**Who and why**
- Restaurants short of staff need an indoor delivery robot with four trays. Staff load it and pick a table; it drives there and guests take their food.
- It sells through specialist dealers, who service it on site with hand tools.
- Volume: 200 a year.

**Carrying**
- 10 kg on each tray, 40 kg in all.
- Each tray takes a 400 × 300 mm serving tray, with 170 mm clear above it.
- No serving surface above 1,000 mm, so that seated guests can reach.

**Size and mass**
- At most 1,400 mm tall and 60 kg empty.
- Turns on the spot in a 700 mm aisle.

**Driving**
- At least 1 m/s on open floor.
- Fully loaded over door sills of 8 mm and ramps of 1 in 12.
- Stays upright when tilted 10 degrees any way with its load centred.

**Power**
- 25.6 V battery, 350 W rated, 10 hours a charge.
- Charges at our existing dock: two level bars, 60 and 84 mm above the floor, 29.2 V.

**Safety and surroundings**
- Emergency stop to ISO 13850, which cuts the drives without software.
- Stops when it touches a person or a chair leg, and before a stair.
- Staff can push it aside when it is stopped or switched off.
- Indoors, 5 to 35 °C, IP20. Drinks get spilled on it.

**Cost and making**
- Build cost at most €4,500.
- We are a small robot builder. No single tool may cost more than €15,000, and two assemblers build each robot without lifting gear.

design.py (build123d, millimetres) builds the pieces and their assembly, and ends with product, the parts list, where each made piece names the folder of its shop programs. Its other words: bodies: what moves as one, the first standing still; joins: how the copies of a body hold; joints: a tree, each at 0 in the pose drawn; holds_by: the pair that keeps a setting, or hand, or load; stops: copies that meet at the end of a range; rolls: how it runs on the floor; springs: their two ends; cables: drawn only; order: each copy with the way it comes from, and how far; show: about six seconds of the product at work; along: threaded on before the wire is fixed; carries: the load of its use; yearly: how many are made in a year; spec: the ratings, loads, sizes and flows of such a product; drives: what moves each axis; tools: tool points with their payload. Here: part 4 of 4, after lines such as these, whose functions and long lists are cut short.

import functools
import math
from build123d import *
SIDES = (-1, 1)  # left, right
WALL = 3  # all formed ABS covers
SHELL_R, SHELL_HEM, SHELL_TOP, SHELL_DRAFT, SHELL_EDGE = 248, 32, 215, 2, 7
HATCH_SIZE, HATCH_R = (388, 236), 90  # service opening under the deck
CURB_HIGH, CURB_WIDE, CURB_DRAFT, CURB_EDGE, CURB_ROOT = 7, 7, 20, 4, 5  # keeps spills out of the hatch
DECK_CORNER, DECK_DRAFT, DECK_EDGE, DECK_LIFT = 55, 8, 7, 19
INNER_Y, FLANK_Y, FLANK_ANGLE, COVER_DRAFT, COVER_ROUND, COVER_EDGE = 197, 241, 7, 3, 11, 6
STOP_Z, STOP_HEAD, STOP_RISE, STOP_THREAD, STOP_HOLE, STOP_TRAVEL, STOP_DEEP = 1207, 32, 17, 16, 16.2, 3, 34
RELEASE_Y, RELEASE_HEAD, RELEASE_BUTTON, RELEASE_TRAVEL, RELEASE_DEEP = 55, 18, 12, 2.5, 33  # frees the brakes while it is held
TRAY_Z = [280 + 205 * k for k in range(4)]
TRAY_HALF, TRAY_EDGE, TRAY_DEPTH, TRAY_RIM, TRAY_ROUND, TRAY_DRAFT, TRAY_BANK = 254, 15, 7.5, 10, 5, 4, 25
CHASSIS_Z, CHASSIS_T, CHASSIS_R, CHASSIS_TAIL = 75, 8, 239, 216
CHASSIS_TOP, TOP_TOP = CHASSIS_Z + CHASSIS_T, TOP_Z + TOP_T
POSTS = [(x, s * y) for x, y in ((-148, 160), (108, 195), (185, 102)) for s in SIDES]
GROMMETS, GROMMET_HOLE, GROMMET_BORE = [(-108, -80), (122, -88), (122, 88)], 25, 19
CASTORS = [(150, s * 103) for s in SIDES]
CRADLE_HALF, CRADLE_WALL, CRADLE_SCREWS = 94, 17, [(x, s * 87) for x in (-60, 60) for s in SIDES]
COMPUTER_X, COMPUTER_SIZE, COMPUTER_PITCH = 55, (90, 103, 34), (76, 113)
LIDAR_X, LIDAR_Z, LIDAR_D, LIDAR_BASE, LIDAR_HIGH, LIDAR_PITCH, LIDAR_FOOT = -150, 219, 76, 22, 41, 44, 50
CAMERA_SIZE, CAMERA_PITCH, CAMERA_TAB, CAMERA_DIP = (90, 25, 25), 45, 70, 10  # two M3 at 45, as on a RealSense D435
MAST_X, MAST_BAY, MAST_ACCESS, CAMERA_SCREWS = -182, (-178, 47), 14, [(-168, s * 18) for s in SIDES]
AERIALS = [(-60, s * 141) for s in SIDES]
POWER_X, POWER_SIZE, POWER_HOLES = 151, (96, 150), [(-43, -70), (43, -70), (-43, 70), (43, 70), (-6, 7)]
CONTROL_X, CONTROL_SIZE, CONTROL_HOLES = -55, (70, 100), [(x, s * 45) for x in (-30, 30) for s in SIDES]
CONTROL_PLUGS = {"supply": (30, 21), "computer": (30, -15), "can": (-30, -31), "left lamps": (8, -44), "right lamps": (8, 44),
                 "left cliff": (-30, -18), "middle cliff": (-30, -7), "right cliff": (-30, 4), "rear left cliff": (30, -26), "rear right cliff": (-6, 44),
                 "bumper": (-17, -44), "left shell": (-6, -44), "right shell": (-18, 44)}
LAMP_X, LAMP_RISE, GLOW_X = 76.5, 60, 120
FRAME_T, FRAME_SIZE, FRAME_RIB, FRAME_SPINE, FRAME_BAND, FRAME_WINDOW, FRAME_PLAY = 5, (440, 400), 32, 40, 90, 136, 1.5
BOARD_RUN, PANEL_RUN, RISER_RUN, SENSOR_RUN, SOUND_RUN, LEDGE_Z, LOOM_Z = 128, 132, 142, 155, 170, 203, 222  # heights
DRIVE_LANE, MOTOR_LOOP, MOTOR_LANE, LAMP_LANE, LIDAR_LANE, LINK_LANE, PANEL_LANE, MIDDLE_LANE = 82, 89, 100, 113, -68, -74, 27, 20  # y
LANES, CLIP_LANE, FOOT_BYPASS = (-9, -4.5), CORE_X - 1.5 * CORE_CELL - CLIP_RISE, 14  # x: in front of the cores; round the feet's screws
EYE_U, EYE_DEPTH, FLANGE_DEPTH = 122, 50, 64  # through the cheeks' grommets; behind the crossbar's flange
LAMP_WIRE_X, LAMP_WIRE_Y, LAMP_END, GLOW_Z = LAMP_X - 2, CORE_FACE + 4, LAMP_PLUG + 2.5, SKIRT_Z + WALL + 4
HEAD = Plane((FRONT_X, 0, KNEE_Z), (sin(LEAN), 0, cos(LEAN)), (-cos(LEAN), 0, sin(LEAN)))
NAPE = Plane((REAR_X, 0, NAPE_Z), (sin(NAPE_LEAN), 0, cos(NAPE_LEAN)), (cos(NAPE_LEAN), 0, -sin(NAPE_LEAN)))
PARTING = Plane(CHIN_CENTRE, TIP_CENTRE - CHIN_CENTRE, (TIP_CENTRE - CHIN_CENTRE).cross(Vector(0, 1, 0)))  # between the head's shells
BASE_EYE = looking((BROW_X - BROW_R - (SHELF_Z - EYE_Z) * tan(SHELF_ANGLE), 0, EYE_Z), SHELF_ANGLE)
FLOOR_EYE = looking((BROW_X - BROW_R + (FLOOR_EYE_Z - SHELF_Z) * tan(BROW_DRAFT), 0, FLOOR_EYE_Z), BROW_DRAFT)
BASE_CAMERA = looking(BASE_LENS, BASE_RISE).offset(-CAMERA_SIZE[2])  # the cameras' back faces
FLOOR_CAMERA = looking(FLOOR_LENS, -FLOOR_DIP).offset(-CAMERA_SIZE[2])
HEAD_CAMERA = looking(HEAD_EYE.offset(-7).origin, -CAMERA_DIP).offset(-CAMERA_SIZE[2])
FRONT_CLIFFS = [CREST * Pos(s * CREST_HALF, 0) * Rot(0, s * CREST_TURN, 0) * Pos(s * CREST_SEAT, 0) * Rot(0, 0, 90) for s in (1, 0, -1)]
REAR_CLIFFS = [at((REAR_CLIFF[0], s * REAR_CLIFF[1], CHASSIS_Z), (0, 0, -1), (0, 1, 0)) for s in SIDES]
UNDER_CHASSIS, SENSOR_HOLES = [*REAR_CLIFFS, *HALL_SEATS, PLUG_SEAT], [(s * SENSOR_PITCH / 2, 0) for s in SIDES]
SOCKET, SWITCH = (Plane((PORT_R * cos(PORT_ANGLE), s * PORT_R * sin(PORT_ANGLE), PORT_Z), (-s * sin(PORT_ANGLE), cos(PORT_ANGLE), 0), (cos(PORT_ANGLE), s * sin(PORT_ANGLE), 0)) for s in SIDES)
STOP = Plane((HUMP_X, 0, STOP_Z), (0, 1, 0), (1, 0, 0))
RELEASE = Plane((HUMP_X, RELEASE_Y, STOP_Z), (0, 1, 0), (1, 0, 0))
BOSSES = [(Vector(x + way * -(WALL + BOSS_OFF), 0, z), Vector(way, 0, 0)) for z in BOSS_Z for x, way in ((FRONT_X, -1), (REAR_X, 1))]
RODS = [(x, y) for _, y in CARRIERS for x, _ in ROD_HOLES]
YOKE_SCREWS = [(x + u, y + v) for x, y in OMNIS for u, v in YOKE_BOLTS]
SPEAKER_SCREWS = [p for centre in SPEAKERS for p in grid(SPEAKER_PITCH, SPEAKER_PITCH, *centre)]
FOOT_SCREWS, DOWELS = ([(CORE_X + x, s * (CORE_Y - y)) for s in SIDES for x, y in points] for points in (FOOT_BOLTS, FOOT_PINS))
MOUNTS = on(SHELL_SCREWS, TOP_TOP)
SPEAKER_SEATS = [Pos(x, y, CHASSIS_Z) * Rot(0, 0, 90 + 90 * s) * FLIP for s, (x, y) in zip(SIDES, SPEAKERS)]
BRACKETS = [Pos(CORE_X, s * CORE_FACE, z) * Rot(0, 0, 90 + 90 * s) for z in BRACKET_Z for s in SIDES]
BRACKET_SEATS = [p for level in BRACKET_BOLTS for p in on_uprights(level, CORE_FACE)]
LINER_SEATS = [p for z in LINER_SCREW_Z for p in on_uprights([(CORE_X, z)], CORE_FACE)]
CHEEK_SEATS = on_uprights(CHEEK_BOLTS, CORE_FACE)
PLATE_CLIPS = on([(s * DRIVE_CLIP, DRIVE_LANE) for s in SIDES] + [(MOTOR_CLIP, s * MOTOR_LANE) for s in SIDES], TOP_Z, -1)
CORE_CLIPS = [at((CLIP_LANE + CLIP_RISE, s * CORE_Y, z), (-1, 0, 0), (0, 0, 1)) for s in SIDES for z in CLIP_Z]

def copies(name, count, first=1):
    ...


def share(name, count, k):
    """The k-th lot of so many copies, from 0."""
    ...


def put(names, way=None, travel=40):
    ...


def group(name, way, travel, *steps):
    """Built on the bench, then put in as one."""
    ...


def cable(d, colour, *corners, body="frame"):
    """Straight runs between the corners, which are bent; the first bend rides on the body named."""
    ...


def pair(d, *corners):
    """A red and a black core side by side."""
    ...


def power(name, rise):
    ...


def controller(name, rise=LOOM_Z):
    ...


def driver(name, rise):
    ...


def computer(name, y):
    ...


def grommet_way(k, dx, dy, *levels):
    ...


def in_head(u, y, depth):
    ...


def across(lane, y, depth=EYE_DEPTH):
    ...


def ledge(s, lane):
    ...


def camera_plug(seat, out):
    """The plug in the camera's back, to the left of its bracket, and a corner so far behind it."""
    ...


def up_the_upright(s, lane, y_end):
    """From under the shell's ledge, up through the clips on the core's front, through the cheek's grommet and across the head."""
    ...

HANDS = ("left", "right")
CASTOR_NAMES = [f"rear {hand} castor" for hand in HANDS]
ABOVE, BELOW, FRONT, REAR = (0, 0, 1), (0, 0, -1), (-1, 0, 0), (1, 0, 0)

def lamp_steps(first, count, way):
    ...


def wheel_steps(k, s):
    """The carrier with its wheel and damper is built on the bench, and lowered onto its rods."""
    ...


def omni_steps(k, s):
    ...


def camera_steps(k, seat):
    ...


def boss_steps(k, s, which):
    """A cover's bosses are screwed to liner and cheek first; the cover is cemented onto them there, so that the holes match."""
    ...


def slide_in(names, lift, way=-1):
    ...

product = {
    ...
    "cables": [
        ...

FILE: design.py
        *[cable(2, "grey", *computer("sound", GROMMETS[1][1] - 4), *grommet_way(1, 3 * s, -4, TOP_TOP + 20, SOUND_RUN), (GROMMETS[1][0] - 12, s * GROMMETS[2][1], SOUND_RUN),
                *[(seat * Pos(0, y, z)).position for y, z in ((-35, CHASSIS_Z - SOUND_RUN), (-35, -19), (-23, -19))]) for s, seat in zip(SIDES, SPEAKER_SEATS)],
        cable(4.5, "black", *power("controller", SENSOR_RUN), *grommet_way(2, 4, -3, SENSOR_RUN, LOOM_Z + 5), (CONTROL_X + CONTROL_PLUGS["supply"][0], GROMMETS[2][1] - 3, LOOM_Z + 5), *controller("supply", LOOM_Z + 5)[::-1]),
        cable(3, "violet", *controller("can"), *grommet_way(0, 4, 3, LOOM_Z, RISER_RUN), *driver("can", RISER_RUN)),
        cable(3, "grey", *controller("computer"), (CONTROL_X + CONTROL_PLUGS["computer"][0], LINK_LANE, LOOM_Z), *computer("controller", LINK_LANE)[::-1]),
        cable(3, "black", *[(x, y, LOOM_Z + 5) for x, y in ((LIDAR_X + LIDAR_D / 2, 0), (CONTROL_X - 40, 0), (CONTROL_X - 40, LIDAR_LANE), (CONTROL_X + 45, LIDAR_LANE))], *computer("lidar", LIDAR_LANE)[::-1]),
        cable(4, "black", *camera_plug(BASE_CAMERA, 31), (MAST_X, -CAMERA_SIZE[0] / 2, PANEL_RUN), *grommet_way(0, -4, -3, PANEL_RUN, TOP_TOP + 20), *computer("base camera", GROMMETS[0][1] - 3)[::-1]),
        cable(4, "black", *camera_plug(FLOOR_CAMERA, 20), *grommet_way(0, -4, 3, SOUND_RUN - 2, TOP_TOP + 20), *computer("floor camera", GROMMETS[0][1] + 3)[::-1]),
        # data up the left upright; the screen's supply and the stop loop, with the release button's two cores, up the right one
        cable(4, "black", *computer("screen", ledge(-1, 0)), *up_the_upright(-1, 0, -MIDDLE_LANE), across(0, -MIDDLE_LANE, WALL + 20)),
        cable(4, "black", *computer("head camera", ledge(-1, 1)), *up_the_upright(-1, 1, -CAMERA_TAB), *[in_head(u, -CAMERA_TAB, FLANGE_DEPTH) for u in (70, 25)], *camera_plug(HEAD_CAMERA, 15)[::-1]),
        cable(4, "black", *power("screen", RISER_RUN), *grommet_way(2, -3, -3, RISER_RUN, LEDGE_Z + 9), (GROMMETS[2][0] - 3, ledge(1, 0), LEDGE_Z), *up_the_upright(1, 0, MIDDLE_LANE), across(0, MIDDLE_LANE, WALL + 20)),
        cable(4, "yellow", *power("stop", BOARD_RUN), *grommet_way(2, 2, 4, SENSOR_RUN, LEDGE_Z + 9), (GROMMETS[2][0] + 2, ledge(1, 1), LEDGE_Z), *up_the_upright(1, 1, 0), *[STOP.offset(-STOP_DEEP - x).origin for x in (12, 0)]),
        *pair(1.4, *[plane.offset(-deep).origin for plane, deep in ((RELEASE, RELEASE_DEEP), (RELEASE, STOP_DEEP + 7), (STOP, STOP_DEEP + 7), (STOP, STOP_DEEP))]),
        # tray lamps: a chain up each upright, of a supply core and four returns, which are drawn as one; the last plug of a chain stays free
        *[core for hand, s in zip(HANDS, SIDES) for core in pair(1.6, *controller(f"{hand} lamps"), (CONTROL_X + CONTROL_PLUGS[f"{hand} lamps"][0], s * LAMP_LANE, LOOM_Z),
                                                                *[(LAMP_WIRE_X + x, s * y, LEDGE_Z + 5) for x, y in ((FOOT_BYPASS, LAMP_LANE), (FOOT_BYPASS, INNER_Y), (0, LAMP_WIRE_Y))], (LAMP_WIRE_X, s * LAMP_WIRE_Y, TRAY_Z[0] + LAMP_RISE - LAMP_END))],
        *[core for s in SIDES for low, high in zip(TRAY_Z, TRAY_Z[1:]) for core in pair(1.6, (LAMP_WIRE_X, s * LAMP_WIRE_Y, low + LAMP_RISE + LAMP_END), (LAMP_WIRE_X, s * LAMP_WIRE_Y, high + LAMP_RISE - LAMP_END))],
        # aerials
        *[cable(1.4, "grey", (x + 29, y, SHELL_TOP + 2), (x + 42, y, SHELL_TOP + 2), *[(x + 42, s * end, SHELL_TOP + CURB_HIGH + 2) for end in (HATCH_SIZE[1] / 2 + CURB_WIDE + 3, COMPUTER_SIZE[1] / 2 - 10)],
                (COMPUTER_X - COMPUTER_SIZE[0] / 2, s * (COMPUTER_SIZE[1] / 2 - 10), LOOM_Z), body="shell") for s, (x, y) in zip(SIDES, AERIALS)],
    ],
    # Screws in metal and the castors' stems take medium thread locker.
    # Service: a tray lifts off its carrier and slides out to the front. The rear panel opens fuses and plugs.
    # With the trays and the lowest carrier out, a straight driver reaches the deck, and under it computer, controller and lidar.
    # For work from below, the tower comes off first, as told below, and the base alone goes on a stand. The skirt is unplugged through its finger hole and comes off. Then battery, driver, power board, hub motors, castors, omni wheels, loudspeakers,
    # the sensors under the chassis and the mast with its cameras and cliff sensors are undone from below.
    # The outer covers open lamps and cables, the head's back the head. With the deck off, the feet's screws are undone through the plugged holes, and the whole tower lifts off with the shell;
    # the shell then slips off downward, once the feet are unscrewed from the cores.
    "order": [
        put("Chassis plate-1"),
        put(copies("Post", len(POSTS)) + copies("Guide rod", len(RODS)), ABOVE),
        put(share("Post screw", len(POSTS), 0) + share("Rod screw", len(RODS), 0), BELOW),
        put("Servo driver-1", ABOVE, 130),
        put(copies("Driver screw", 4), BELOW),
        *group("power board", ABOVE, 130, put("Power board-1"), put(copies("Power standoff", len(POWER_HOLES)), BELOW), put(copies("Board screw", len(POWER_HOLES)), ABOVE)),
        put(copies("Standoff screw", len(POWER_HOLES)), BELOW),
        put(share("Stop pad", len(RODS), 0), ABOVE, 130),
        *[step for k, s in enumerate(SIDES) for step in wheel_steps(k, s)],
        put(copies("Wheel spring", 2), ABOVE, 100),
        *group("upper deck", ABOVE, 220, put("Top plate-1"), put(copies("Grommet", len(GROMMETS)), ABOVE), put(copies("Battery pad", 2) + share("Stop pad", len(RODS), 1) + copies("Cable clip", len(PLATE_CLIPS)), BELOW),
               put("Computer-1", ABOVE), put(copies("Computer screw", 4), ABOVE),
               put(copies("Board standoff", len(CONTROL_HOLES)), ABOVE), put("Controller board-1", ABOVE), put(copies("Board screw", len(CONTROL_HOLES), len(POWER_HOLES) + 1), ABOVE)),
        put(share("Post screw", len(POSTS), 1) + share("Rod screw", len(RODS), 1) + copies("Damper screw", 2), ABOVE),
        *[step for k, s in enumerate(SIDES) for step in omni_steps(k, s)],
        put(copies("Yoke screw", len(YOKE_SCREWS)), BELOW, 80),
        *[put([f"Castor stem-{k + 1}", f"Castor hood-{k + 1}", f"Castor wheels-{k + 1}"], BELOW, 100) for k in range(len(CASTORS))],
        *group("lidar", ABOVE, 60, put("Lidar bracket-1"), put(["Lidar base-1", "Lidar dome-1"], ABOVE), put(copies("Lidar screw", 4), BELOW), put("Lidar seal-1", ABOVE)),
        put(copies("Bracket screw", 4, 3), ABOVE, 80),
        *[put([f"Mount {part}-{k + 1}" for part in ("stud", "rubber", "cap")], ABOVE) for k in range(len(MOUNTS))],
        put(copies("Deck standoff", 6), ABOVE),
        put(copies("Skirt standoff", 4), BELOW),
        *[step for k, hand in enumerate(HANDS) for step in group(f"{hand} upright", ABOVE, 60, put(f"Upright foot-{k + 1}"), put(share("Dowel", 2, k), BELOW), put(f"Upright core-{k + 1}", ABOVE), put(share("Core screw", 3, k), BELOW))],
        put(copies("Foot screw", len(FOOT_SCREWS)), ABOVE),
        *group("base shell", ABOVE, 1134, put("Base shell-1"), put("Base window-1", BASE_EYE.z_dir), put("Camera window-2", FLOOR_EYE.z_dir), put(copies("Shell magnet", 2), REAR),
               put(copies("Aerial", len(AERIALS)) + copies("Foot seal", 2), ABOVE)),
        put(copies("Mount screw", len(MOUNTS)), ABOVE),
        *group("sensor mast", BELOW, 220, put("Camera bracket-1"), *camera_steps(0, BASE_CAMERA), *camera_steps(2, FLOOR_CAMERA),
               *[put(names, seat.z_axis.direction) for k, seat in enumerate(FRONT_CLIFFS) for names in (f"Cliff sensor-{k + 1}", share("Sensor screw", 2, k))]),
        put(copies("Bracket screw", len(CAMERA_SCREWS)), BELOW, 80),
        put([*copies("Cliff sensor", len(REAR_CLIFFS), len(FRONT_CLIFFS) + 1), *copies("Shell sensor", 2), "Skirt socket-1", *copies("Loudspeaker", 2)], BELOW, 120),
        put(copies("Sensor screw", 2 * len(UNDER_CHASSIS), 2 * len(FRONT_CLIFFS) + 1) + copies("Speaker screw", len(SPEAKER_SCREWS)), BELOW, 80),
        put("Battery-1", BELOW, 200),
        put("Battery cradle-1", BELOW, 80),
        put(copies("Cradle screw", len(CRADLE_SCREWS)), BELOW, 80),
        *group("skirt", BELOW, 60, put("Skirt-1"), *lamp_steps(9, 2, ABOVE), put("Bumper strip-1", FRONT, 140)),
        put(share("Shell screw", 4, 0), BELOW),
        put("Skirt plug-1", BELOW, 80),
        # Here the base leaves its stand, at about 40 kg; the rest is built on the floor.
        put(copies("Cable clip", len(CORE_CLIPS), len(PLATE_CLIPS) + 1), FRONT),
        *[put(names, ABOVE, 924) for k in range(len(TRAY_Z)) for names in [share("Slot nut", 4, k) + copies("Slot nut", 2, len(BRACKET_SEATS) + 2 * k + 1)]],
        put(copies("Slot nut", len(CHEEK_SEATS), len(BRACKET_SEATS + LINER_SEATS) + 1), ABOVE, 70),
        *[step for k, s in enumerate(SIDES) for step in (
            *group(f"{HANDS[k]} liner", (0, -s, 0), 40, put(f"Liner-{k + 1}"), *lamp_steps(4 * k + 1, 4, (0, s, 0)), *boss_steps(k, s, slice(len(BOSSES)))),
            put(copies("Liner screw", len(LINER_SEATS))[k::2], (0, -s, 0)),
            *group(f"{HANDS[k]} cheek", (0, -s, 0), 40, put(f"{HANDS[k].title()} cheek-1"), put(f"Cheek grommet-{k + 1}", (0, -s, 0)), *boss_steps(k, s, slice(len(BOSSES), None))),
            put(copies("Frame screw", 4, len(BRACKET_SEATS) + 4 * k + 1), (0, -s, 0)),
            put(f"{HANDS[k].title()} cover-1", (0, s, 0), 70),
            put(copies("Tray bracket", len(BRACKETS))[k::2], (0, -s, 0), 20),
            put([name for level in range(len(TRAY_Z)) for name in share("Frame screw", 2, 2 * level + k)], (0, -s, 0)))],
        put(copies("Hole plug", len(FOOT_SCREWS)), ABOVE),
        {"group": "deck nose", "steps": [put("Deck nose-1"), put(copies("Joint seal", 2), REAR)]},
        *[slide_in([name], DECK_LIFT, way) for name, way in (("@deck nose", -1), ("Deck-1", 1))],
        put(copies("Deck screw", 6), ABOVE),
        *[step for k in range(len(TRAY_Z)) for step in (slide_in([f"Tray carrier-{k + 1}"], FRAME_T), put(share("Carrier screw", 4, k), ABOVE))],
        *group("crossbar", HEAD.z_dir, 120, put("Crossbar-1"), *camera_steps(1, HEAD_CAMERA),
               put(copies("Head boss", 4), HEAD.z_dir), put(copies("Head screw", 4), -HEAD.z_dir)),
        *[put(share("Crossbar screw", 2, k), (0, -s, 0)) for k, s in enumerate(SIDES)],
        *group("head front", PARTING.z_dir, 120, put("Head front-1"), put("Touch screen-1", -HEAD.z_dir, 60), put("Camera window-1", FRONT)),
        *group("head back", REAR, 120, put("Head back-1"), *[put([f"{name} switch-1", f"{name} button-1"], REAR) for name in ("Stop", "Release")], put(["Stop nut-1", "Release nut-1"], FRONT, 60)),
        put(share("Shell screw", 4, 1), NAPE.z_dir),
        *group("service panel", REAR, 60, put("Service panel-1"), put(copies("Dock contact", 2), REAR), put(copies("Contact screw", 4), FRONT),
               *[put(copies(name, 2), FRONT) for name in ("Terminal spacer", "Ring terminal", "Terminal screw")],
               put("Power switch-1", SWITCH.z_dir), put("Charging socket-1", SOCKET.z_dir), put("Socket nut-1", -SOCKET.z_dir)),
        put(copies("Panel screw", 2), REAR),
        *[step for k in range(len(TRAY_Z)) for step in ({"group": f"tray {k + 1}", "steps": [put(f"Tray-{k + 1}"), put(f"Mat-{k + 1}", ABOVE)]}, slide_in([f"@tray {k + 1}"], TRAY_EDGE))],
    ],
    "show": [
        {"light": True, "seconds": 0.4},
        {"move": {"roll": 700}, "seconds": 1.8},
        {"move": {"roll": 704, "bumper": 4}, "seconds": 0.3},
        {"move": {"roll": 620, "bumper": 0, **{f"{name} swivel": 180 for name in CASTOR_NAMES}}, "seconds": 0.8},
        {"move": {"roll": 200}, "seconds": 1.7},
        {"move": {"emergency stop": STOP_TRAVEL}, "seconds": 0.3},
        {"move": {"brake release": RELEASE_TRAVEL}, "seconds": 0.3},
        {"move": {"roll": 0}, "seconds": 1},
    ],
    "spec": {"grams": 56000, "volts": 25.6, "watts": 350, "run_hours": 10, "ip": 20},
}
